To: Mechanical design
Subject: Kick-off, 10 Gb/s long-reach SFP+ optical transceiver

Makers of network switches need a plug-in module that turns a 10.3125 Gb/s electrical lane into 1310 nm light and back, over 10 km of single-mode fibre. Technicians swap it in a running switch, by hand and without tools. We plan 500,000 a year.

**Must fit**
- Cage, SFF-8432: section 13.55 ±0.25 by 8.55 ±0.15 mm, and 47.5 ±0.2 mm from stop face to rear. The cage mouth is 14 x 8.95 mm. Shielding contacts may stand 14.55 mm across when free and must press with 4 to 9 N a side.
- The cage's sprung tongue catches a post 0.40 to 0.75 mm high, whose holding face is 2.45 to 2.65 mm behind the stop.
- Host connector, SFF-8431: 20 contacts at 0.8 mm pitch on a card edge 9.2 mm wide and 1.0 mm thick. The card lies 2.25 mm inside the latch face and ends 3.2 mm inside the rear. The latch side is open over the last 10.4 mm.
- Duplex LC plug, IEC 61754-20: ports 4.69 mm square, 6.25 mm apart; fibre stop 9.9 mm behind the catch. Each plug pushes with up to 6 N.
- Neighbouring modules sit at 14.25 mm pitch.

**Use**
- The latch holds a 90 N pull undamaged. Release takes under 30 N of finger force and must be impossible with fibres plugged in.
- Insertion takes 18 N at most, extraction 12.5 N.
- It stands out at most 10 mm from the cage when latched, and weighs at most 25 g.
- Power is at most 1 W at 3.3 V; the case runs at 0 to 70 °C.
- Circuit ground stays insulated from the housing.

**Cost**
Mechanical parts, without optics and electronics, should cost no more than 1.50 USD a module.

**Resources**
We have optical assembly, surface mounting, test and a small toolroom. Regular suppliers cover machining, plastic moulding, light-metal and zinc casting, pressing, laser cutting, sintered parts, springs, rubber, circuit boards, die cutting, plating and anodising.

# The design

Sizes are in mm. x runs back from the stop face; z runs up, with the latch face at 9.95 and the underside at 1.4.

**1. What the brief loads**
Three load paths matter: 90 N from the cage's tongue into the housing, 6 N from each plug into an optical unit, and the spring force of the shielding contacts. The heat is small but boxed in: 0.6 W in the chip and 0.1 W in each optical unit, 0.8 W together. The section is so tight that every wall competes with the optics.

**2. Where to split the housing**
Two full-length halves, split at the height of the fibres, would run the seam through both LC ports, so their width and height would depend on how two castings meet. I keep ports, latch bearings and handle pivots in one body and make its rear a trough, closed from the side away from the latch by a cover.

At 500,000 a year and 1.50 USD, machining either piece is out. Aluminium would save mass, but hot-chamber zinc fills thin walls well and is kind to its dies. The module comes to about 20 g in zinc, so the 25 g limit allows it. The trough's side walls are about 0.6 at their thinnest, those beside the ports about 0.5, and the roof between ports and latch is 0.55.

**3. A post that sinks**
One option is a fixed post and a slide that lifts the cage's tongue. To lift it 0.65 on a 30° ramp the slide must travel 0.65 / tan 30° = 1.1, rubbing under the tongue's spring force. Instead I sink the post with a rocker.

The rocker turns on trunnions at x -3.0, z 10.2. The post, at x 2.55, spans z 9.95 to 10.6, so the pull runs practically through the trunnions and does not tip the rocker open. Lifting its front pins by 0.7 sinks the post by about 0.85, to 0.1 to 0.2 below the latch face depending on play.

The tongue is 3.8 wide and 0.47 thick at the post, with its middle 0.49 below the pull. Bending gives 90 x 0.49 / (3.8 x 0.47² / 6) = 315 MPa, and direct pull adds 50. Zinc would yield. If only the post's own width of 1.8 carried the load, the stress would be about 770 MPa, still under the yield of hardened 420 stainless, about 1200. Metal injection moulding forms post, pins, trunnions and spring cup in one piece.

**4. A handle for the fibres to lock**
The handle is a bail of 0.4 half-hard 304 strip. Shut, its crossbar lies under the ports. To open, it must swing up across the front of them, so a fitted plug stands in its way.

Its inward cheeks carry the rocker's crank pins, 0.33 ahead of the pivot and 0.37 below it. A 90° swing lifts them by 0.33 + 0.37 = 0.70. The bail's flanges then land on the nose, and it serves as the pull handle.

A dimple in the crossbar must pass a tooth on the body, which bows the bar by about 0.14. I estimate 6 N. This detent keeps the post up during insertion, so that the cage's tongue gives way. A small coil spring, 2.2 free and 1.65 fitted, only takes up play in the pins.

The arms spring over cast pins, which saves rivets. The pins are 13.8 across their ends and leave 0.45 to the next module at 14.25 pitch.

**5. Shielding in 0.3 mm a side**
Fingers cut into the outer jacket would save a part. But the jacket is 0.1 thick, and stiffness goes with the cube of thickness: such fingers press with an eighth of the force of 0.2 strip. A 0.2 jacket would take another 0.1 from each side wall.

So there are two pieces. A collar of 0.2 spring steel 301 grips the neck, with four fingers on each side, four beside the latch and six below. A 0.1 jacket of 304 covers its band and the cover's lapped seam. The fingers stand just under 14.55 across and sink into pockets in the neck.

**6. Optics that don't load the solder**
Each bought optical unit has a groove 0.8 wide between two flanges. The groove drops over a cast rib about 0.70 wide at the seat. The plug pushes the front flange against the rib, so the 0.1 of play lies behind it and the fibre stop stays put. A pressed-in 0.6 plate closes both grooves from the cover side.

The cans are on circuit ground. They are ordered with insulated receptacles, and only these touch metal. A window in the side wall clears the transmitter's 5.6 header.

**7. Board and heat**
The board is 1.0 FR4 with its face at 2.25 from the latch face. Two ribs and one screw boss locate it, with play for casting tolerance. Ledges in the body and small crush pips on the cover pinch its four corners, so it needs no screws of its own.

Three filled silicone pads, 4 x 4 x 1.5, take heat to the cover and on through the jacket to the cage. With a 3 W/m·K grade the chip's pad, squeezed to 1.2, drops 0.6 x 0.0012 / (3 x 0.000016) = 15 K.

**8. Making**
- Body: zinc die casting with slides for ports and sides; two M1.6 holes drilled and tapped; tumbled, nickel plated. Deep trough faces have 0.5° of draft; the ports have none, since their standard leaves no room.
- Cover: zinc die casting with one straight pull; tumbled, nickel plated.
- Latch: metal injection moulding, hardened, tumbled, nickel plated.
- Jacket, collar and bail: progressive dies, so each keeps one thickness.
- Retainer: blanked from 304 strip and tumbled.
- Spring: coiled stainless wire.
- Board: four layers, with gold card edge.
- Pads and labels: die cut.
- Bought: both optical units with flex tails, the transceiver chip, two M1.6 x 4 screws.

**9. Assembly**
1. Solder the chip and both optical units' flex tails to the board.
2. Lay board and optics into the upturned body; press in the retainer.
3. Put the pads in the cover, fit it and drive both screws.
4. Put the spring in the latch, slide both under the bridge, and spring the bail over its pins.
5. Spring the collar open by 3.5 a side and let it close on the neck.
6. Spring on the jacket, which also hides the screw heads.
7. Calibrate, then stick on the labels.

**10. Check against the brief**
- Section and length: met, 13.55 x 8.55 and 47.5.
- Contacts 14.55 across when free: met as drawn, 14.53, with almost nothing in hand; the die's tolerance calls for a lower crest.
- Contact force 4 to 9 N a side: missed at the sides; estimate 4 to 6 N when new, to be tested. The side fingers reach 4 N only if the die overbends them, and the slight set named below takes them under it. Before release the collar needs a stronger spring strip and stiffer side fingers, which rub harder in the cage. Thickness and width are used up, so the stiffness has to come from shorter fingers or a band that twists less. Both strain the strip more when the module is forced against a wall, which presses the fingers in by 0.49 instead of 0.26. Finger length, band and the strip's temper therefore have to be worked out together; the test must show that the fingers still press with 4 to 9 N after the module has been forced against either wall. The model still has the weaker strip and the softer side fingers.
- Post: height met, 0.65. Play moves its face from 2.45 to 2.59, which leaves nothing for tolerances in front; the pins' play must shrink.
- Card edge: met for 9.2 x 1.0, 2.25 and 3.2; the opening is 10.7 long. The outline takes 20 pads at 0.8 pitch.
- LC ports: met, 4.69 square, 6.25 apart, fibre stop 9.9 behind the catch. Plug push of 6 N: met; half the flange ring, 2.7 mm², bears on the rib with 2 MPa.
- Neighbours at 14.25: met, 13.8 over the pivot pins.
- 90 N hold: met on nominal stresses. The trunnions bear on the zinc with 45 / (0.7 x 1.0) = 64 MPa, against a yield of about 210. The post's sharp front root still needs a radius, and its notch stress a sum. A proof test follows.
- Release under 30 N: to be tested; estimate 6 N. Blocked by fitted fibres: not shown; the post sinks below 0.40 once the bail has opened about 29°, so the angle at which a plug stops it has to be worked out.
- Insertion 18 N, extraction 12.5 N: to be tested.
- Stand-out 10: met, 8.8 with the bail shut.
- Mass 25 g: met on estimate, about 20 g.
- Power 1 W: met on ratings, 0.8 W.
- 10.3125 Gb/s over 10 km: not shown; it takes a link budget and a board layout, then a test.
- 0 to 70 °C: to be tested.
- Insulated ground: met by the insulated receptacles and air gaps round the cans.
- Cost 1.50 USD: not costed; quotes for every mechanical part are due before release. Casting, strip parts, snap fits and only two screws serve it.

Weak spots still open: with the module forced against one cage wall, some fingers work at or beyond the strip's yield and may take a slight set, which the new collar must end. The collar's band is open at the latch, so it twists under the fingers' load and lifts the jacket a little; a stiffer band must keep that within the section's limits. The bail's pivot holes run into a bend, because the pivot sits close under the flange; they must be pierced after bending.

design.py (build123d, millimetres) builds the pieces and their assembly, and ends with product, the parts list, where each made piece names the folder of its shop programs. Its other words: bodies: what moves as one, the first standing still; joins: how the copies of a body hold; joints: a tree, each at 0 in the pose drawn; holds_by: the pair that keeps a setting, or hand, or load; flexible: thin and springy; stops: copies that meet at the end of a range; loops: pins that close a linkage; springs: their two ends; order: each copy with the way it comes from, and how far; show: about six seconds of the product at work; stands: false if it is held, hung or bolted down; mounted: what a wall, door or bench holds; along: threaded on before the wire is fixed; part_of: the larger machine; yearly: how many are made in a year; spec: the ratings, loads, sizes and flows of such a product; tools: tool points with their payload.

FILE: design.py
"""10 Gb/s long-reach SFP+ optical transceiver, lying latch side up. x = 0 is the face that stops on the cage."""
from math import radians, tan

from build123d import *


# SFP module, SFF-8432
WIDTH, HEIGHT, LENGTH = 13.55, 8.55, 47.5
LOW = 1.4
TOP, MID = LOW + HEIGHT, LOW + HEIGHT / 2
OPEN_X, OPEN_W = 36.8, 11.9
POST_X, POST_W, POST_H, POST_FLAT = 2.55, 1.8, 0.65, 0.6  # the pins' play keeps its face within 2.45 to 2.65
TAIL_X, TAPER_X, TAIL_W, TAPER = 41.1, 41.5, 13.4, 1.1
PLAY, PIN_PLAY, EDGE_R, ROOT_R = 0.1, 0.1, 0.15, 0.3

# Duplex LC adapter, IEC 61754-20; its band leaves no room for draft
PORT, PORT_Y, PORT_Z = 4.69, 3.125, 5.6
PORT_LOW, PORT_TOP = PORT_Z - PORT / 2, PORT_Z + PORT / 2
PORTS = -PORT_Y, PORT_Y
CATCH_X, SHOULDER_Z, LEVER_W = -4.8, 2.0, 2.4
RAIL_GAP, RAIL_Z, RELIEF_W, RELIEF_H = 3.5, 2.7, 5.4, 0.85
NOTCH_X, NOTCH_Z, NOTCH_W, NOTCH_R = -6.2, 6.3, 3.9, 1.5
STUB_X, FERRULE_D, WINDOW_END = CATCH_X + 9.9, 1.25, -1.2

# Nose
NOSE_W, NOSE_X, HEEL_X, NOSE_Z, KNEE_Z = 13.7, -4.8, -3.8, (0.45, 11.5), 4.5
FRONT_X, FRONT_W, CHIN_X, CHIN_Z, DECK_Z = -8.7, 12.7, -7.2, 0.65, 8.65
BRIDGE_X, BRIDGE_Z, TUNNEL_W = -2.6, 10.9, 6.4
CHANNEL_X, CHANNEL_W, CHANNEL_Z = 4.5, 4.2, 8.5
PIVOT_X, PIVOT_Z, PIVOT_D, PIVOT_W = -7.15, 9.75, 1.6, 13.8
EAR_Y, EAR_Z = 5.0, PIVOT_Z + PIVOT_D / 2
ISLAND_X, ISLAND_R, ISLAND_Y = 6.0, 1.8, (2.85, 5.35)

# Jacket
JACKET_T, JACKET_X, LIP_Y = 0.1, (5.1, 41.0), (5.4, 6.0)
LIP = [(JACKET_X[0], LIP_Y[0]), (OPEN_X - 0.6, LIP_Y[0]), (OPEN_X, LIP_Y[1]), (JACKET_X[1], LIP_Y[1])]
PANEL_X, PANEL_Z, PANEL_H, PANEL_R = (10.1, 38.6), (2.85, 8.2), 0.05, 0.4
SHELL_W, SHELL_H = WIDTH - 2 * JACKET_T, HEIGHT - 2 * JACKET_T
SHELL_Z = LOW + JACKET_T, TOP - JACKET_T

# EMI collar; its fingers stand free at 14.55 x 9.4; the cage's mouth of 14 x 8.95 presses them with an estimated 4 to 6 N a side, and the side fingers with less once they have taken a set
COLLAR_T, COLLAR_R, COLLAR_X = 0.2, 0.8, (5.2, 8.3)
NECK_W, NECK_X = SHELL_W - 2 * COLLAR_T, COLLAR_X[1] + PLAY
NECK_Z = SHELL_Z[0] + COLLAR_T, SHELL_Z[1] - COLLAR_T
FINGER_ROOT, FINGER_DROP, FINGER_R, KINK_R = 4.9, 0.1, 0.25, 6 * COLLAR_T
SLIT_X, SLIT_W = 6.2, 0.25  # the slits run on under the jacket
SIDE_FINGERS = (2.05, 0.85, 0.6, SLIT_X, [(SLIT_W / 2, 1.8), (2.05, 3.15)])  # x of crest and tip, rise, x of the slits' ends, and each finger's edges from the middle
TOP_FINGERS = (2.1, 1.1, 0.55, COLLAR_X[0], [(3.0, 4.2), (4.45, 5.65)])
LOW_FINGERS = (2.0, 1.2, 0.5, SLIT_X, [(1.0, 2.4), (2.65, 4.0), (4.25, 5.65)])
TAB_SLIT = TOP_FINGERS[-1][-1][1], TOP_FINGERS[-1][-1][1] + SLIT_W  # frees each tab's fingers from the stiff corner
POCKET_H, LOW_POCKET_H = 0.25, 0.1
POCKET_X, TOP_POCKET_X = 5.8, 5.4  # the fingers bend over the pockets' ends, short of the slits' roots

# Bail
BAIL_T, BAIL_H, BAIL_SWING = 0.4, 11.1, 90
BAIL_R = BAIL_T
ARM_X, BAR_X, TAB_X, TAB_W = (-8.8, -5.1), (-6.8, -4.4), -7.2, 2.8
FLANGE_X = (-8.3, PIVOT_X + PIVOT_Z - DECK_Z)  # its rear edge lands on the deck when the bail is open
CHEEK_Y, CHEEK_R = 3.8, 0.83
DIMPLE_X, DIMPLE_D, DIMPLE_H = -5.35, 0.6, 0.3
TOOTH = [(NOTCH_X, CHIN_Z), (-6.1, NOSE_Z[0]), (DIMPLE_X, 0.8), (BAR_X[1], 0.8)]  # the dimple passes it by bowing the crossbar 0.14, at about 6 N
LUG = [(PIVOT_X + 0.05, CHANNEL_Z), (PIVOT_X + 0.75, CHANNEL_Z), (PIVOT_X + 0.75, PIVOT_Z - 0.48)]
LUG_Y = CHEEK_Y + BAIL_T + 0.15

# Latch: the bail's cheeks lift its crank pins by 0.7, so it rocks on its trunnions and sinks the post by 0.85
LATCH_Z, HEAD_X, TONGUE_X, TONGUE_T = (8.75, 10.3), -5.9, (-0.4, 3.8), (0.65, 0.4)
PIN_X, PIN_Z, PIN_D, PIN_W = PIVOT_X - 0.33, PIVOT_Z - 0.37, 0.6, 8.4
ROCK_X, ROCK_Z, ROCK_D, ROCK_W, ROCK_PLAY = -3.0, 10.2, 1.0, 7.8, 0.08  # in line with the cage's pull, so that it can't tip the latch open
SPRING_X, SPRING_Z, SPRING_D, SPRING_WIRE, SPRING_FREE = -1.3, (DECK_Z, LATCH_Z[1]), 1.4, 0.18, 2.2
CUP_WALL = 0.4

# Inside of the housing
WALL, DRAFT = 0.7, 0.5
FLOOR_Z, ROOF_Z, BED_X, BED_Z = SHELL_Z[0] + WALL, 9.2, 13.8, 2.4
ROOM_X, BULKHEAD_X, LAP_X, RIM = 0.3, 36.0, (NECK_X + 1, TAIL_X), 0.6
CRADLE_X, SEAT_D, SADDLE_X, SADDLE_D = (4.75, 5.4), 3.0, (7.6, 8.3), 3.6
LEAN = tan(radians(DRAFT))
BAY_Y = PORT_Y + PORT / 2 + PORT_TOP * LEAN
RETAINER_T, RETAINER_GRIP = 0.6, 0.02  # pressed in between the walls, a side
SCREWS, SCREW_D, SCREW_L, HEAD_Z, CLEAR_D, COUNTERBORE_D = [(17.1, 0), (33.4, 0)], 1.6, 4, 3.0, 1.9, 3.6
BOSS_D, BOSS_Z, TAP_DRILL, TAP_DEPTH, DRILL_DEPTH = 3.2, 3.7, 1.25, 4.0, 4.8

# Card edge, SFF-8431: 20 pads at 0.8 pitch
BOARD_T, CARD_W, CARD_X, BEVEL = 1.0, 9.2, LENGTH - 3.2, 0.3
BOARD_Z = TOP - 2.25
BOARD_X, BOARD_W, BOARD_PLAY, HOLE_D = (18.85, 36.9), 11.5, 0.1, 3.5  # ribs and boss leave room for routing, casting and nickel
LEDGES, LEDGE_Y, CRUSH = [(BOARD_X[0], BOARD_X[0] + 1.5), (OPEN_X - 1.5, OPEN_X)], 5.15, 0.05  # the castings pinch its four corners

# Chip, thermal pads, optical units and their flex tails
CHIP_X, CHIP_W, CHIP_H = 26.4, 4.0, 0.9
CHIP_Z = BOARD_Z - BOARD_T - CHIP_H
PAD_T = 1.5
PAD_Z = CHIP_Z - 0.8 * PAD_T  # the cover squeezes the chip's pad by a fifth, and those under the cans by a quarter
PADS = [(CHIP_X, 0, PAD_Z), *[(11.3, y, 2.1) for y in PORTS]]
BARREL_D, BARREL_L, FLANGE_D, FLANGE_L, CAN_END = 2.9, 4.0, 4.0, 0.6, 14.6
GROOVE_W = 0.8  # 0.1 wider than the drafted and plated cradle rib, on which the plug seats the front flange
HEADER_D, HEADER_L = 5.6, 1.2  # TO-56
HATCH_X, HATCH_Z = (CAN_END - HEADER_L - 0.3, CAN_END + 0.3), (PORT_Z - 1.2, PORT_Z + 1.2)  # a window keeps the header off the wall
FLEX_T, FLEX_W, FLEX_END = 0.1, 2.7, 20.3

# Labels
LABEL_T, LABEL_X, LABEL_W = 0.05, (8.8, 35.3), 10.5
TAG_X, TAG_Z, TAG_R = (10.5, 38.3), (3.2, 7.8), (3.0, 2.0)


def across(y=0):
    """The plane at y on which a side view (x, z) is drawn; it faces -y."""
    return Plane.XZ.offset(-y)


def window(u, v, radius=0, mode=Mode.ADD):
    """A rectangle between the limits u and v."""
    with Locations((sum(u) / 2, sum(v) / 2)):
        size = u[1] - u[0], v[1] - v[0]
        return RectangleRounded(*size, radius, mode=mode) if radius else Rectangle(*size, mode=mode)


def block(x, y, z, mode=Mode.ADD):
    """A box between the limits x, y and z."""
    with Locations((sum(x) / 2, sum(y) / 2, sum(z) / 2)):
        Box(x[1] - x[0], y[1] - y[0], z[1] - z[0], mode=mode)


def centred(width, at=0):
    return at - width / 2, at + width / 2


def widened(span, by):
    return span[0] - by, span[1] + by


def level(builder, z):
    """The largest level face at height z."""
    return builder.faces().filter_by(Plane.XY).filter_by_position(Axis.Z, z - 0.01, z + 0.01).sort_by(SortBy.AREA)[-1]


def round_top(sketch, front, rear):
    """Rounds the two upper corners of a rectangular side view."""
    for end, radius in (0, front), (-1, rear):
        fillet(sketch.vertices().group_by(Axis.X)[end].sort_by(Axis.Y)[-1], radius)


def paired(span):
    """A span of y and its mirror image."""
    return [span, (-span[1], -span[0])]


def symmetric(points):
    """A plan outline from its half on +y."""
    return Polygon(*[(x, -y) for x, y in points], *points[::-1], align=None)


def strip(points, radius, thickness):
    """The section of a bent strip whose middle runs through the points."""
    with BuildSketch() as section:
        with BuildLine():
            FilletPolyline(*points, radius=radius + thickness / 2)
        trace(line_width=thickness)
    return section.sketch


def island(grow=0):
    """Plan of the raised latch face, between the collar's tabs and the jacket's lips."""
    stem, wide, x = ISLAND_Y[0] + grow, ISLAND_Y[1] + grow, ISLAND_X - grow
    with BuildSketch() as plan:
        symmetric([(0, stem), (x, stem), (x, wide), (OPEN_X, wide)])
        fillet([v for v in plan.vertices() if abs(v.X - x) < 0.01 and abs(v.Y) > stem + 1], ISLAND_R + grow)
    return plan.sketch


def finger_pockets():
    """Hollows in the neck, into which the collar's fingers sink."""
    for y in paired((NECK_W / 2 - POCKET_H, WIDTH)):
        block((0, POCKET_X), y, centred(2 * SIDE_FINGERS[-1][-1][1] + SLIT_W, MID), Mode.SUBTRACT)
    for y in paired((ISLAND_Y[0], TOP_FINGERS[-1][-1][1] + PLAY)):
        block((0, TOP_POCKET_X), y, (NECK_Z[1] - POCKET_H, TOP), Mode.SUBTRACT)
    for y in paired(widened((LOW_FINGERS[-1][0][0], LOW_FINGERS[-1][-1][1]), PLAY)):
        block((ROOM_X, POCKET_X), y, (0, NECK_Z[0] + LOW_POCKET_H), Mode.SUBTRACT)


def make_body():
    with BuildPart() as body:
        # Stop block with rounded edges, and the tapered tail, which starts flush with the jacket
        with BuildSketch(across()):
            with BuildLine():
                Polyline((NOSE_X, KNEE_Z), (NOSE_X, NOSE_Z[1]), (0, NOSE_Z[1]), (0, NOSE_Z[0]), (HEEL_X, NOSE_Z[0]))
                TangentArc((NOSE_X, KNEE_Z), (HEEL_X, NOSE_Z[0]), tangent=(0, -1))
            make_face()
        extrude(amount=NOSE_W / 2, both=True)
        fillet(body.edges().filter_by(Axis.Y, reverse=True) + body.edges().filter_by(Axis.Y).group_by(Axis.Z)[-1], EDGE_R)
        with BuildPart():
            with BuildSketch(across()) as tail:
                Polygon((TAIL_X, LOW), (TAPER_X, LOW), (LENGTH, LOW + TAPER), (LENGTH, TOP - TAPER), (TAPER_X, TOP), (TAIL_X, TOP), align=None)
                fillet(tail.vertices().group_by(Axis.X)[-1], ROOT_R)
            extrude(amount=WIDTH, both=True)
            with BuildSketch():
                symmetric([(TAIL_X, WIDTH / 2), (LENGTH, TAIL_W / 2)])
            extrude(amount=BRIDGE_Z, mode=Mode.INTERSECT)

        # Shell under the jacket, neck under the collar, and the latch face with its label recess
        with BuildSketch(Plane.YZ.offset(NECK_X)):
            window(centred(SHELL_W), SHELL_Z, EDGE_R)
        extrude(amount=TAIL_X - NECK_X)
        with BuildSketch(Plane.YZ):
            window(centred(NECK_W), NECK_Z, COLLAR_R)
        extrude(amount=NECK_X)
        finger_pockets()
        with BuildSketch(Plane.XY.offset(TOP)):
            add(island())
        extrude(amount=-WALL)
        block(widened(LABEL_X, PLAY), centred(WIDTH), (TOP - LABEL_T, TOP), Mode.SUBTRACT)
        for y in paired((SHELL_W / 2 - PANEL_H, WIDTH)):
            block(widened(PANEL_X, PLAY), y, widened(PANEL_Z, PLAY), Mode.SUBTRACT)

        # Port block, which the bail wraps
        with BuildSketch(across()):
            with BuildLine():
                Polyline((FRONT_X, KNEE_Z), (FRONT_X, DECK_Z), (BRIDGE_X, DECK_Z), (BRIDGE_X, CHIN_Z), (CHIN_X, CHIN_Z))
                TangentArc((FRONT_X, KNEE_Z), (CHIN_X, CHIN_Z), tangent=(0, -1))
            make_face()
        extrude(amount=FRONT_W / 2, both=True)
        block((BAR_X[1], WINDOW_END), centred(2 * PORT_Y - PORT), (PLAY, SHOULDER_Z))  # stops the shut bail

        # Tooth and hollow for the crossbar's dimple
        block((TOOTH[1][0], BAR_X[1]), centred(2 * PORT_Y - PORT), (0, TOOTH[-1][1]), Mode.SUBTRACT)
        with BuildSketch(across()):
            Polygon(*TOOTH, (BAR_X[1], SHOULDER_Z), (NOTCH_X, SHOULDER_Z), align=None)
        extrude(amount=PORT_Y - PORT / 2, both=True)

        # Ears and pivot pins; each pin has a ramp over which the bail springs
        for side in 1, -1:
            with BuildSketch(across(side * EAR_Y)) as ear:
                window((FRONT_X, PIVOT_X + PIVOT_D / 2), (DECK_Z, EAR_Z))
                round_top(ear, ROOT_R, PIVOT_D / 2)
            extrude(amount=side * (EAR_Y - FRONT_W / 2))
            with BuildSketch(across(side * FRONT_W / 2)):
                with Locations((PIVOT_X, PIVOT_Z)):
                    Circle(PIVOT_D / 2)
            extrude(amount=side * (FRONT_W - PIVOT_W) / 2)
        with BuildSketch(Plane.XY.offset(PIVOT_Z)):
            crest, foot = PIVOT_X - PLAY, PIVOT_X - PLAY - PIVOT_D / 2
            Polygon((crest, PIVOT_W / 2), (foot, PIVOT_W / 2), (foot, FRONT_W / 2), align=None)
            mirror(about=Plane.XZ)
        extrude(amount=PIVOT_D, both=True, mode=Mode.SUBTRACT)

        # Room for the latch: tunnel, channel, and grooves for the bail's cheeks and bends
        block((FRONT_X, 0), centred(TUNNEL_W), (DECK_Z, BRIDGE_Z), Mode.SUBTRACT)
        block((FRONT_X, BRIDGE_X), centred(TUNNEL_W), (DECK_Z, NOSE_Z[1]), Mode.SUBTRACT)
        block((0, CHANNEL_X), centred(CHANNEL_W), (CHANNEL_Z, TOP), Mode.SUBTRACT)
        for y in paired((CHEEK_Y - PLAY, EAR_Y)):
            block((FRONT_X, LUG[1][0]), y, (CHANNEL_Z, DECK_Z), Mode.SUBTRACT)
        for y in paired((FRONT_W / 2 - EDGE_R, FRONT_W)):
            block((PIVOT_X + PIVOT_D / 2, ARM_X[1]), y, (DECK_Z - BAIL_T, DECK_Z), Mode.SUBTRACT)

        # As the bail opens, each cheek swings in beside a lug, so that its arm can't leave the pin
        with BuildSketch(across(EAR_Y), across(-LUG_Y)):
            Polygon(*LUG, align=None)
        extrude(amount=EAR_Y - LUG_Y)

        # Trunnion slots, open to the front, whose closed ends take the cage's pull
        with BuildSketch(across()):
            with Locations(((NOSE_X + ROCK_X) / 2, ROCK_Z - ROCK_PLAY / 2)):
                SlotCenterToCenter(ROCK_X - NOSE_X, ROCK_D + ROCK_PLAY)
        extrude(amount=ROCK_W / 2 + EDGE_R, both=True, mode=Mode.SUBTRACT)

        # LC ports: the plug's frame rides on two rails; its ears pass under them and spring into the window behind the shoulders
        for y in PORTS:
            block((FRONT_X, ROOM_X), centred(PORT, y), (PORT_LOW, PORT_TOP), Mode.SUBTRACT)
            block((FRONT_X, ROOM_X), centred(RAIL_GAP, y), (SHOULDER_Z, PORT_LOW), Mode.SUBTRACT)
            block((FRONT_X, WINDOW_END), centred(RELIEF_W, y), (PORT_TOP - RELIEF_H, PORT_TOP), Mode.SUBTRACT)
            block((FRONT_X, CATCH_X), centred(PORT, y), (SHOULDER_Z, RAIL_Z), Mode.SUBTRACT)
            block((FRONT_X, CATCH_X), centred(LEVER_W, y), (0, SHOULDER_Z), Mode.SUBTRACT)
            block((CATCH_X, WINDOW_END), centred(PORT, y), (0, PORT_LOW), Mode.SUBTRACT)
        with BuildSketch(across()) as notch:  # clears the duplex plug's clip
            window((FRONT_X - 1, NOTCH_X), (0, NOTCH_Z))
            fillet(notch.vertices().group_by(Axis.Y)[-1].sort_by(Axis.X)[-1], NOTCH_R)
        extrude(amount=NOTCH_W / 2, both=True, mode=Mode.SUBTRACT)

        # Trough, open toward the cover, with the cradle rib, the saddle and the bulkhead left standing
        with BuildPart(mode=Mode.SUBTRACT):
            wide = OPEN_W / 2 + TOP * LEAN
            with BuildSketch():
                symmetric([(0, BAY_Y), (SADDLE_X[1] - PLAY, BAY_Y), (LAP_X[0], wide), (LENGTH + 1, wide)])  # it widens ahead of both cans
            extrude(amount=TOP + 1, taper=DRAFT)
            with BuildSketch(across()):
                Polygon((ROOM_X, 0), (LENGTH + 1, 0), (LENGTH + 1, TOP + 1), (OPEN_X, TOP + 1), (OPEN_X, BOARD_Z + PLAY),
                        (BULKHEAD_X, BOARD_Z + PLAY), (BULKHEAD_X - 0.1, ROOF_Z),
                        (SADDLE_X[1] + 0.05, ROOF_Z), (SADDLE_X[1], PORT_Z), (SADDLE_X[0], PORT_Z), (SADDLE_X[0] - 0.05, CHANNEL_Z),
                        (CRADLE_X[1] + 0.05, CHANNEL_Z), (CRADLE_X[1], PORT_Z),
                        (CRADLE_X[0], PORT_Z), (CRADLE_X[0] - 0.05, BED_Z + PLAY), (ROOM_X, BED_Z + PLAY), align=None)
            extrude(amount=WIDTH, both=True, mode=Mode.INTERSECT)
        with BuildSketch(Plane.YZ.offset(ROOM_X)):
            with Locations([(y, PORT_TOP / 2) for y in PORTS]):
                Trapezoid(PORT + 2 * PORT_TOP * LEAN, PORT_TOP, 90 - DRAFT)
        extrude(amount=CRADLE_X[0] - ROOM_X, mode=Mode.SUBTRACT)
        for x, d in (CRADLE_X[0], SEAT_D), (SADDLE_X[0] - PLAY, SADDLE_D):  # each unit lies on the crowns of its two seats
            with BuildSketch(Plane.YZ.offset(x)):
                with Locations([(y, PORT_Z - 0.02) for y in PORTS]):
                    Circle(d / 2 + 0.02)
            extrude(amount=1, mode=Mode.SUBTRACT)
        block(HATCH_X, (-WIDTH, 0), HATCH_Z, Mode.SUBTRACT)
        block(LAP_X, centred(WIDTH), (0, FLOOR_Z), Mode.SUBTRACT)  # the cover laps over the walls

        # Wall between the two units, which backs the retainer
        with BuildSketch(Plane.XY.offset(BED_Z + PLAY)):
            window((CRADLE_X[0] + RETAINER_T + 0.03, SADDLE_X[1] - PLAY), centred(1.6))
        extrude(amount=ROOF_Z - BED_Z, taper=-DRAFT)

        # Board ledges; two ribs with a lead-in locate the board's front, and a tapped boss its rear
        for y in paired((LEDGE_Y, OPEN_W / 2 + PLAY)):
            for x in LEDGES:
                block(x, y, (BOARD_Z, ROOF_Z))
        with BuildSketch(Plane.YZ.offset(LEDGES[0][0])):
            rib, wall = BOARD_W / 2 + BOARD_PLAY, OPEN_W / 2 + PLAY
            Polygon((rib, BOARD_Z), (rib, BOARD_Z - 0.8), (wall, BOARD_Z - 1.5), (wall, BOARD_Z), align=None)
            mirror(about=Plane.YZ)
        extrude(amount=LEDGES[0][1] - LEDGES[0][0])
        with BuildSketch(Plane.XY.offset(BOSS_Z)):
            with Locations(SCREWS):
                Circle(BOSS_D / 2)
        extrude(amount=ROOF_Z - BOSS_Z, taper=-DRAFT)
        fillet(level(body, ROOF_Z).edges(), ROOT_R)
        with Locations([(x, y, BOSS_Z) for x, y in SCREWS]):
            Hole(SCREW_D / 2, TAP_DEPTH)
            Hole(TAP_DRILL / 2, DRILL_DEPTH)
    return body.part

def make_cover():
    """Closes the trough under the jacket and runs on below the card edge."""
    skin, half, neck = SHELL_Z[0], OPEN_W / 2, PORT_Y + PORT / 2
    with BuildPart() as cover:
        with BuildSketch(across()):
            Polygon((0, NECK_Z[0]), (NECK_X, NECK_Z[0]), (NECK_X, skin), (TAIL_X, skin), (TAIL_X, LOW), (TAPER_X, LOW), (LENGTH, LOW + TAPER),
                    (LENGTH, LOW + TAPER + WALL), (TAPER_X, FLOOR_Z), (BED_X + 0.3, FLOOR_Z), (BED_X, BED_Z), (0, BED_Z), align=None)
        extrude(amount=half, both=True)
        with BuildSketch():
            symmetric([(ROOM_X + PLAY, neck), (LAP_X[0] - half + neck + PLAY, neck), (LAP_X[0] + PLAY, half), (LENGTH, half)])
        extrude(amount=TOP, mode=Mode.INTERSECT)
        finger_pockets()

        # Stepped rim: a flange seats on the body's walls, and two ribs enter between them
        with BuildPart() as flange:
            block(widened(LAP_X, -PLAY), centred(SHELL_W), (skin, FLOOR_Z))
            fillet(flange.edges().filter_by(Axis.X).group_by(Axis.Z)[0], EDGE_R)
        for y in paired((half - RIM, half)):
            block((LAP_X[0] + PLAY, OPEN_X), y, (FLOOR_Z, FLOOR_Z + RIM))

        # Pedestal for the chip, nests for the thermal pads, and screw seats
        with BuildSketch(Plane.XY.offset(PAD_Z + 0.4)):
            window(centred(CHIP_W + 1.6, CHIP_X), centred(CHIP_W + 1.6), 1.1)
        extrude(amount=FLOOR_Z - PAD_Z - 0.4, taper=-2)
        with BuildSketch(*[Plane(origin=place) for place in PADS]):
            RectangleRounded(CHIP_W + 0.3, CHIP_W + 0.3, 0.5)
        extrude(amount=PAD_T, mode=Mode.SUBTRACT)
        with BuildSketch(Plane.XY.offset(FLOOR_Z)):
            with Locations(SCREWS):
                Circle(COUNTERBORE_D / 2 + WALL)
        extrude(amount=BOSS_Z - FLOOR_Z, taper=2)
        fillet([edge for wire in level(cover, FLOOR_Z).inner_wires() for edge in wire.edges()], ROOT_R)
        with BuildSketch(Plane.XY.offset(BOSS_Z)):  # a web ties the rear seat to the bulkhead
            window((SCREWS[1][0], BULKHEAD_X), centred(COUNTERBORE_D))
        extrude(amount=FLOOR_Z - BOSS_Z, taper=-2)
        with Locations([Location((x, y, skin), (180, 0, 0)) for x, y in SCREWS]):
            CounterBoreHole(CLEAR_D / 2, COUNTERBORE_D / 2, HEAD_Z - skin, BOSS_Z)

        # Four posts, tied by a cross rib and the bulkhead; the screws crush their pips on the board's bare corners
        face, posts = BOARD_Z - BOARD_T, [(x, y) for x in LEDGES for y in paired((LEDGE_Y, BOARD_W / 2))]
        with BuildSketch(Plane.XY.offset(face - 2 * PLAY)):
            window((BULKHEAD_X, OPEN_X), centred(BOARD_W - RIM))
        extrude(amount=FLOOR_Z - face + 2 * PLAY, taper=-1.5)
        with BuildSketch(Plane.XY.offset(BOSS_Z)):
            window(centred(WALL, sum(LEDGES[0]) / 2), centred(BOARD_W - RIM))
        extrude(amount=FLOOR_Z - BOSS_Z, taper=-2)
        with BuildSketch(Plane.XY.offset(face - PLAY)):
            for x, y in posts:
                window(x, y, 0.25)
        extrude(amount=FLOOR_Z - face + PLAY, taper=-1.5)
        with Locations([(sum(x) / 2, sum(y) / 2, face - PLAY) for x, y in posts]):
            Cone(0.28, 0.2, PLAY + CRUSH, align=(Align.CENTER, Align.CENTER, Align.MIN))

        # The lug stops the collar and the jacket
        block((JACKET_X[0] - 1.5, JACKET_X[0] - PLAY / 2), centred(1.4), (LOW, FLOOR_Z))
    return cover.part


def make_latch():
    low, high = LATCH_Z
    with BuildPart() as latch:
        with BuildSketch(across()) as profile:  # at rest its head lies on the deck
            Polygon((FRONT_X, DECK_Z), (HEAD_X, DECK_Z), (ROCK_X, low), (TONGUE_X[0], TOP - TONGUE_T[0]), (TONGUE_X[1], TOP - TONGUE_T[1]), (TONGUE_X[1], TOP),
                    (TONGUE_X[0], TOP), (TONGUE_X[0] - 0.4, high), (HEAD_X, high), (FRONT_X, high - 0.1), align=None)
            fillet(profile.vertices().group_by(Axis.X)[0], ROOT_R)
        extrude(amount=CHEEK_Y, both=True)
        head, waist, tongue = CHEEK_Y - PLAY, TUNNEL_W / 2 - PLAY, CHANNEL_W / 2 - 0.2
        with BuildSketch() as plan:
            symmetric([(FRONT_X - 1, head), (HEAD_X, head), (HEAD_X, waist), (TONGUE_X[0], waist), (TONGUE_X[0], tongue), (TONGUE_X[1], tongue)])
            fillet(plan.vertices(), 0.2)
        extrude(amount=BRIDGE_Z, mode=Mode.INTERSECT)

        # Crank pins, trunnions, and the spring's cup under the bridge
        with Locations((PIN_X, 0, PIN_Z)):
            Cylinder(PIN_D / 2, PIN_W, rotation=(90, 0, 0))
        ends = latch.edges().group_by(Axis.Y)
        chamfer(ends[0] + ends[-1], 0.1)
        with Locations([(ROCK_X, side * (ROCK_W - ROCK_D) / 2, ROCK_Z) for side in (1, -1)]):
            Cylinder(ROCK_D / 2, ROCK_D, rotation=(90, 0, 0))
        with BuildSketch(Plane(origin=(SPRING_X, 0, SPRING_Z[1] + CUP_WALL))):
            Circle((SPRING_D + PLAY) / 2 + CUP_WALL)
        extrude(amount=-1)
        with Locations((SPRING_X, 0, SPRING_Z[1])):
            Cylinder((SPRING_D + PLAY) / 2, SPRING_FREE, align=(Align.CENTER, Align.CENTER, Align.MAX), mode=Mode.SUBTRACT)

        # Latch post of SFF-8432: a square face to hold, a 45 degree ramp to enter
        with BuildPart():
            with BuildSketch(across()):
                Polygon((POST_X, TOP), (TONGUE_X[1], TOP), (POST_X + POST_FLAT, TOP + POST_H), (POST_X, TOP + POST_H), align=None)
            extrude(amount=POST_W / 2, both=True)
            with BuildSketch():
                symmetric([(POST_X, POST_W / 2), (POST_X + POST_FLAT, POST_W / 2), (TONGUE_X[1], 0.3)])
            extrude(amount=BRIDGE_Z, mode=Mode.INTERSECT)
    return latch.part


def bail_arm():
    """Side view of the bail."""
    with BuildSketch() as arm:
        with BuildLine():
            for x, bar, flange in zip(ARM_X, BAR_X, FLANGE_X):
                Line((bar, 0), (bar, BAIL_T))
                TangentArc((x, KNEE_Z), (bar, BAIL_T), tangent=(0, -1))
                Line((x, KNEE_Z), (x, PIVOT_Z))
                TangentArc((x, PIVOT_Z), (flange, EAR_Z), tangent=(0, 1))
                Line((flange, EAR_Z), (flange, BAIL_H))
            Line((BAR_X[0], 0), (BAR_X[1], 0))
            Line((FLANGE_X[0], BAIL_H), (FLANGE_X[1], BAIL_H))
        make_face()
    return arm.sketch


def bail_cheek():
    """Side view of a cheek, which carries one of the latch's crank pins."""
    root = BAIL_H - BAIL_T - BAIL_R
    with BuildSketch() as cheek:
        with BuildLine():
            Polyline((FLANGE_X[0], root), (FLANGE_X[1], root), (FLANGE_X[1], PIVOT_Z))
            CenterArc((PIN_X, PIN_Z), CHEEK_R, 160, 157)
            Line((FLANGE_X[0], root), Vector(PIN_X, PIN_Z) + Vector(CHEEK_R, 0).rotate(Axis.Z, 160))
            Line((FLANGE_X[1], PIVOT_Z), Vector(PIN_X, PIN_Z) + Vector(CHEEK_R, 0).rotate(Axis.Z, 317))
        make_face()
    return cheek.sketch


def make_bail():
    arm, cheek, top, low = NOSE_W / 2 - BAIL_T / 2, CHEEK_Y + BAIL_T / 2, BAIL_H - BAIL_T / 2, BAIL_T / 2
    half = [(cheek, BAIL_H - 1.5), (cheek, top), (arm, top), (arm, low)]
    with BuildPart() as bail:
        with BuildSketch(Plane.YZ.offset(ARM_X[0])):
            add(strip([*half, *[(-y, z) for y, z in half[::-1]]], BAIL_R, BAIL_T))
            window(centred(2 * EAR_Y), (MID, BAIL_H - BAIL_T - BAIL_R), mode=Mode.SUBTRACT)
        extrude(amount=BAR_X[1] - ARM_X[0])
        with BuildSketch(across()):
            add(bail_arm())
        extrude(amount=NOSE_W, both=True, mode=Mode.INTERSECT)
        for x in (ARM_X[0], FLANGE_X[0]), (FLANGE_X[1], ARM_X[1]):
            block(x, centred(2 * EAR_Y), (MID, BAIL_H), Mode.SUBTRACT)
        with BuildSketch(across(cheek), across(-cheek)):
            add(bail_cheek())
            with Locations((PIN_X, PIN_Z)):
                Circle((PIN_D + PIN_PLAY) / 2, mode=Mode.SUBTRACT)
        extrude(amount=BAIL_T / 2, both=True)
        with BuildSketch(across(arm), across(-arm)):
            with Locations((PIVOT_X, PIVOT_Z)):
                Circle((PIVOT_D + PIN_PLAY) / 2)
        extrude(amount=BAIL_T + BAIL_R, both=True, mode=Mode.SUBTRACT)
        with BuildSketch():  # finger tab
            window((TAB_X, BAR_X[1] - 1), centred(TAB_W), 0.4)
        extrude(amount=BAIL_T)
        for z, mode in (BAIL_T, Mode.ADD), (0, Mode.SUBTRACT):  # detent dimple
            with Locations((DIMPLE_X, 0, z)):
                Cone(DIMPLE_D / 2 + DIMPLE_H, DIMPLE_D / 2, DIMPLE_H, align=(Align.CENTER, Align.CENTER, Align.MIN), mode=mode)
    return bail.part


def finger_path(crest, tip, rise):
    """Middle line of an EMI finger: x, and the height over the collar's band."""
    return [(COLLAR_X[1], 0), (FINGER_ROOT, 0), (crest, rise), (tip, rise - FINGER_DROP)]


def make_collar():
    with BuildPart() as collar:
        with BuildSketch(Plane.YZ.offset(COLLAR_X[0])):
            window(centred(SHELL_W), SHELL_Z, COLLAR_R + COLLAR_T)
            window(centred(NECK_W), NECK_Z, COLLAR_R, Mode.SUBTRACT)
        extrude(amount=COLLAR_X[1] - COLLAR_X[0])
        for out, size, (*shape, slit, spans) in [((0, 1, 0), SHELL_W, SIDE_FINGERS), ((0, -1, 0), SHELL_W, SIDE_FINGERS),
                                                 ((0, 0, 1), SHELL_H, TOP_FINGERS), ((0, 0, -1), SHELL_H, LOW_FINGERS)]:
            face = Plane(Vector(0, 0, MID) + Vector(out) * (size - COLLAR_T) / 2, (1, 0, 0), Vector(1, 0, 0).cross(Vector(out)))
            for start, end in [edges for span in spans for edges in paired(span)]:
                with Locations(face):
                    block((0, slit), centred(2 * COLLAR_T), widened((start, end), SLIT_W), Mode.SUBTRACT)
                with BuildSketch(face.offset(start)):
                    add(strip(finger_path(*shape), KINK_R, COLLAR_T))
                extrude(amount=end - start)
        for y in paired(TAB_SLIT):
            block((0, SLIT_X), y, (MID, TOP), Mode.SUBTRACT)
        fillet([e for e in collar.edges() if e.length < 1.1 * COLLAR_T and e.center().X < SIDE_FINGERS[0] - 0.3], FINGER_R)
        with BuildSketch(Plane.XY.offset(MID)):
            add(island(PLAY))
        extrude(amount=HEIGHT, mode=Mode.SUBTRACT)
    return collar.part


def make_jacket():
    with BuildPart() as jacket:
        with BuildSketch(Plane.YZ.offset(JACKET_X[0])):
            window(centred(WIDTH), (LOW, TOP), 2 * JACKET_T)
            window(centred(SHELL_W), SHELL_Z, JACKET_T, Mode.SUBTRACT)
        extrude(amount=JACKET_X[1] - JACKET_X[0])
        with BuildSketch(Plane.XY.offset(MID)):
            symmetric(LIP)
        extrude(amount=HEIGHT, mode=Mode.SUBTRACT)

        # Sunk side panels
        for side in (1, -1):
            for y, mode in (SHELL_W / 2, Mode.ADD), (WIDTH / 2, Mode.SUBTRACT):
                with BuildSketch(across(side * (y - PANEL_H))):
                    window(PANEL_X, PANEL_Z, PANEL_R)
                with BuildSketch(across(side * y)):
                    window(widened(PANEL_X, PANEL_H), widened(PANEL_Z, PANEL_H), PANEL_R + PANEL_H)
                loft(ruled=True, mode=mode)
    return jacket.part


def make_retainer():
    """Pressed in between the walls, it clamps the necks of both optical units in the cradle."""
    low, high = BED_Z, PORT_Z - PLAY / 2
    with BuildPart() as retainer:
        with BuildSketch() as plate:
            with Locations((0, (low + high) / 2)):
                Trapezoid(2 * (BAY_Y - low * LEAN + RETAINER_GRIP), high - low, 90 - DRAFT)
            fillet(plate.vertices(), ROOT_R)
            with Locations([(y, PORT_Z) for y in PORTS]):
                Circle(SEAT_D / 2, mode=Mode.SUBTRACT)
        extrude(amount=RETAINER_T)
    return retainer.part


def board_outline():
    with BuildSketch() as plan:
        symmetric([(BOARD_X[0], BOARD_W / 2), (BOARD_X[1], BOARD_W / 2), (BOARD_X[1], CARD_W / 2), (CARD_X, CARD_W / 2)])
        fillet(plan.vertices().filter_by_position(Axis.X, *widened(BOARD_X, PLAY)), 0.5)
        chamfer(plan.vertices().group_by(Axis.X)[-1], BEVEL)  # leads the card into the host's slot
        with Locations(SCREWS[1]):
            Circle(HOLE_D / 2, mode=Mode.SUBTRACT)
    return plan.sketch


def make_board():
    with BuildPart() as board:
        extrude(board_outline(), amount=BOARD_T)
        chamfer(board.edges().filter_by(Axis.Y).group_by(Axis.X)[-1], BEVEL)
    return board.part


def optical_unit(steps):
    """An LC receptacle with its two flanges, then the (diameter, end) steps of the can."""
    groove = CRADLE_X[0], CRADLE_X[0] + GROOVE_W
    steps = [(BARREL_D, groove[0] - FLANGE_L), (FLANGE_D, groove[0]), (SEAT_D, groove[1]), (FLANGE_D, groove[1] + FLANGE_L), *steps]
    starts = [STUB_X - BARREL_L, *(end for _, end in steps)]
    with BuildPart() as unit:
        with BuildSketch():
            for (d, end), start in zip(steps, starts):
                window((start, end), (0, d / 2))
            window((0, STUB_X), (0, FERRULE_D / 2), mode=Mode.SUBTRACT)
        revolve(axis=Axis.X)
        chamfer(unit.edges().group_by(Axis.X)[0], 0.25)
    return unit.part


def make_tosa():
    return optical_unit([(SADDLE_D, 9.4), (4.8, CAN_END - HEADER_L), (HEADER_D, CAN_END)])


def make_rosa():
    return optical_unit([(SADDLE_D, 8.8), (4.7, CAN_END - 0.8), (5.2, CAN_END)])


def make_flex():
    """From the pins of a can to the pads at the board's front edge."""
    x, z = CAN_END + FLEX_T / 2, BOARD_Z - BOARD_T - FLEX_T / 2
    with BuildPart() as flex:
        with BuildSketch(across()):
            add(strip([(x, PORT_Z + 1.8), (x, PORT_Z - 1.6), (x + 1.6, PORT_Z - 1.6), (BOARD_X[0] - 0.8, z), (FLEX_END, z)], 0.5, FLEX_T))
        extrude(amount=FLEX_W / 2, both=True)
    return flex.part


def make_chip():
    with BuildPart() as chip:
        block(centred(CHIP_W), centred(CHIP_W), (0, CHIP_H))
    return chip.part


def make_pad():
    with BuildPart() as pad:
        with BuildSketch():
            RectangleRounded(CHIP_W, CHIP_W, 0.5)
        extrude(amount=PAD_T)
    return pad.part


def make_spring():
    with BuildPart() as spring:
        with BuildSketch():
            Circle(SPRING_D / 2)
            Circle(SPRING_D / 2 - SPRING_WIRE, mode=Mode.SUBTRACT)
        extrude(amount=SPRING_Z[1] - SPRING_Z[0])
    return spring.part


def make_screw():
    """ISO 7045 M1.6 x 4."""
    with BuildPart() as screw:
        with BuildSketch():
            Circle(1.6)
        extrude(amount=1.3)
        fillet(screw.edges().sort_by(Axis.Z)[-1], 0.7)
        with BuildSketch(Plane.XY.offset(1.3)):
            Rectangle(1.6, 0.4)
            Rectangle(0.4, 1.6)
        extrude(amount=-0.8, mode=Mode.SUBTRACT)
        with BuildSketch():
            Circle(SCREW_D / 2)
        extrude(amount=-SCREW_L)
        chamfer(screw.edges().sort_by(Axis.Z)[0], 0.2)
    return screw.part


def make_main_label():
    with BuildPart() as label:
        with BuildSketch():
            window(LABEL_X, centred(LABEL_W), 0.5)
        extrude(amount=LABEL_T)
    return label.part


def make_side_label():
    with BuildPart() as label:
        with BuildSketch() as outline:
            window(TAG_X, TAG_Z)
            round_top(outline, *TAG_R)
        extrude(amount=LABEL_T)
    return label.part


if __name__ == "__main__":
    flex, screw, pad = make_flex(), make_screw(), make_pad()
    assembly = Compound(children=[
        Location() * make_body(),  # Body-1
        Location() * make_cover(),  # Cover-1
        Location() * make_jacket(),  # Jacket-1
        Location() * make_collar(),  # EMI spring collar-1
        Location() * make_bail(),  # Bail-1
        Location() * make_latch(),  # Latch-1
        Location((SPRING_X, 0, SPRING_Z[0])) * make_spring(),  # Return spring-1
        Plane.YZ.offset(CRADLE_X[0]).location * make_retainer(),  # Optics retainer-1
        Location((0, 0, BOARD_Z), (180, 0, 0)) * make_board(),  # Board-1
        Location((CHIP_X, 0, CHIP_Z)) * make_chip(),  # Transceiver chip-1
        *[Location(place) * pad for place in PADS],  # Thermal pad
        Location((0, -PORT_Y, PORT_Z)) * make_tosa(),  # TOSA-1
        Location((0, PORT_Y, PORT_Z)) * make_rosa(),  # ROSA-1
        *[Location((0, y, 0)) * flex for y in PORTS],  # Flex circuit
        *[Location((x, y, HEAD_Z), (180, 0, 0)) * screw for x, y in SCREWS],  # Cover screw
        Location((0, 0, TOP - LABEL_T)) * make_main_label(),  # Main label-1
        across(PANEL_H - WIDTH / 2).location * make_side_label(),  # Side label-1
    ])

UP, DOWN, FORWARD, REAR, Y = [0, 0, 1], [0, 0, -1], [-1, 0, 0], [1, 0, 0], [0, 1, 0]
product = {
    "name": "10G LR SFP+ optical transceiver",
    "yearly": 500000,
    "pieces": {
        "Body": {"folder": "body", "material": "zinc", "finish": "nickel"},
        "Cover": {"folder": "cover", "material": "zinc", "finish": "nickel"},
        "Latch": {"folder": "latch", "material": "stainless steel 420", "finish": "nickel"},
        "Jacket": {"folder": "jacket", "material": "stainless steel 304", "finish": "stainless steel", "flexible": True},  # half-hard strip
        "EMI spring collar": {"folder": "collar", "material": "stainless spring steel 301", "finish": "stainless steel", "flexible": True},
        "Bail": {"folder": "bail", "material": "stainless steel 304", "finish": "stainless steel", "flexible": True},  # half-hard strip, yield 760 MPa
        "Return spring": {"folder": "spring", "material": "stainless steel 304", "finish": "stainless steel"},
        "Optics retainer": {"folder": "retainer", "material": "stainless steel 304", "finish": "stainless steel"},
        "Board": {"folder": "board", "material": "FR4", "finish": "green"},
        "Thermal pad": {"folder": "pad", "material": "silicone", "finish": "grey rubber"},  # a ceramic-filled grade
        "Main label": {"folder": "main_label", "material": "PET", "finish": "white plastic"},
        "Side label": {"folder": "side_label", "material": "PET", "finish": "white plastic"},
        "Transceiver chip": {"bought": "10 Gb/s laser driver, limiting amplifier and controller chip, QFN-24 4 x 4, 3.3 V 0.6 W", "finish": "black plastic", "grams": 0.04},
        # The cans are on circuit ground, which SFF-8431 keeps off the housing; cradle, saddle and retainer touch only the receptacles
        "TOSA": {"bought": "10 Gb/s 1310 nm DFB laser TOSA, TO-56 with LC receptacle insulated from the can, 0.1 W", "material": "stainless steel 304", "finish": "stainless steel", "grams": 1.0},
        "ROSA": {"bought": "10 Gb/s PIN-TIA receiver ROSA, TO-46 with LC receptacle insulated from the can, 3.3 V 0.1 W", "material": "stainless steel 304", "finish": "stainless steel", "grams": 0.9},
        "Flex circuit": {"bought": "5-way polyimide flex tail, sold with the TOSA and ROSA", "finish": "#c8781e plastic", "flexible": True, "grams": 0.01},
        "Cover screw": {"bought": "ISO7045 M1.6x4"},
    },
    "bodies": {"housing": ["Body-1"], "bail": ["Bail-1"], "latch": ["Latch-1"]},
    "joins": [
        ["Transceiver chip-1", "Board-1", "solder"],
        ["Flex circuit-1", "TOSA-1", "solder"], ["Flex circuit-1", "Board-1", "solder"],
        ["Flex circuit-2", "ROSA-1", "solder"], ["Flex circuit-2", "Board-1", "solder"],
        ["Optics retainer-1", "Body-1", "press"],
        ["EMI spring collar-1", "Body-1", "snap"], ["Jacket-1", "Body-1", "snap"],  # both are sprung open, and their tabs and lips close over the latch face
        ["Main label-1", "Body-1", "glue"], ["Side label-1", "Jacket-1", "glue"],  # self-adhesive
    ],
    "joints": [
        {"name": "bail", "type": "hinge", "on": "housing", "moves": "bail", "at": [PIVOT_X, 0, PIVOT_Z], "axis": Y, "range": [0, BAIL_SWING],
         "holds_by": ["Bail-1", "Body-1"]},
        {"name": "crank", "type": "hinge", "on": "bail", "moves": "latch", "at": [PIN_X, 0, PIN_Z], "axis": Y},  # turns only the 80 degrees that the bail drives
    ],
    "loops": [{"between": ["housing", "latch"], "type": "slot", "at": [ROCK_X, 0, ROCK_Z], "axis": Y, "along": [1, 0, 0]}],

    "stops": [{"joint": "bail", "at": at, "between": ["Bail-1", "Body-1"]} for at in (0, BAIL_SWING)],
    "springs": [{"copy": "Return spring-1", "from": ["housing", [SPRING_X, 0, SPRING_Z[0]]], "to": ["latch", [SPRING_X, 0, SPRING_Z[1]]]}],
    "order": [
        {"put": ["Body-1"]},
        {"group": "transmitter", "steps": [{"put": ["TOSA-1"]}, {"put": ["Flex circuit-1"], "from": REAR, "travel": 6}]},
        {"group": "receiver", "steps": [{"put": ["ROSA-1"]}, {"put": ["Flex circuit-2"], "from": REAR, "travel": 6}]},
        {"group": "engine", "steps": [
            {"put": ["Board-1"]},
            {"put": ["Transceiver chip-1"], "from": DOWN, "travel": 5},
            {"put": ["@transmitter"], "from": DOWN, "travel": 6},
            {"put": ["@receiver"], "from": DOWN, "travel": 6},
        ]},
        {"put": ["@engine"], "from": DOWN, "travel": 12},
        {"put": ["Optics retainer-1"], "from": DOWN, "travel": 8},
        {"group": "lid", "steps": [{"put": ["Cover-1"]}, {"put": ["Thermal pad-1", "Thermal pad-2", "Thermal pad-3"], "from": UP, "travel": 8}]},
        {"put": ["@lid"], "from": DOWN, "travel": 10},
        {"put": ["Cover screw-1", "Cover screw-2"], "from": DOWN, "travel": 10},
        {"group": "rocker", "steps": [{"put": ["Latch-1"]}, {"put": ["Return spring-1"], "from": DOWN, "travel": 4}]},
        {"put": ["@rocker"], "path": [[-6.6, 0, 0], [0, 0, 5]]},  # pressed on the deck, then slid under the bridge
        {"put": ["Bail-1"], "from": FORWARD, "travel": 8},  # the pivots' ramps spread it by 0.45 a side, which also clears the crank pins
        {"put": ["EMI spring collar-1"], "from": DOWN, "travel": 15},  # a fixture springs it open by 3.5 a side, at 1200 MPa
        {"put": ["Jacket-1"], "from": DOWN, "travel": 15},  # likewise by 1.3, at 160 MPa
        {"put": ["Main label-1"], "from": UP, "travel": 5},
        {"put": ["Side label-1"], "from": [0, -1, 0], "travel": 5},
    ],
    "show": [{"move": {"bail": angle}, "seconds": 1.5} for angle in (BAIL_SWING, 0, BAIL_SWING, 0)],
    "stands": False,
    "mounted": ["Body-1"],  # the host's cage holds it by stop face, jacket, fingers and post
    "part_of": "network switch",
    "spec": {
        "size": [56.5, 14.55, None], "grams": 20, "volts": 3.3, "watts": 1, "celsius": [0, 70],
        "mates": [["Body-1", "SFP module"], ["Body-1", "LC adapter"]],
        "swap": {"pull": FORWARD, "grip": "Bail-1", "release": "bail", "tools": False},
        "loads": [{"on": "Latch-1", "newtons": 90, "way": [1, 0, 0], "at": [POST_X, 0, ROCK_Z]}],
    },
}
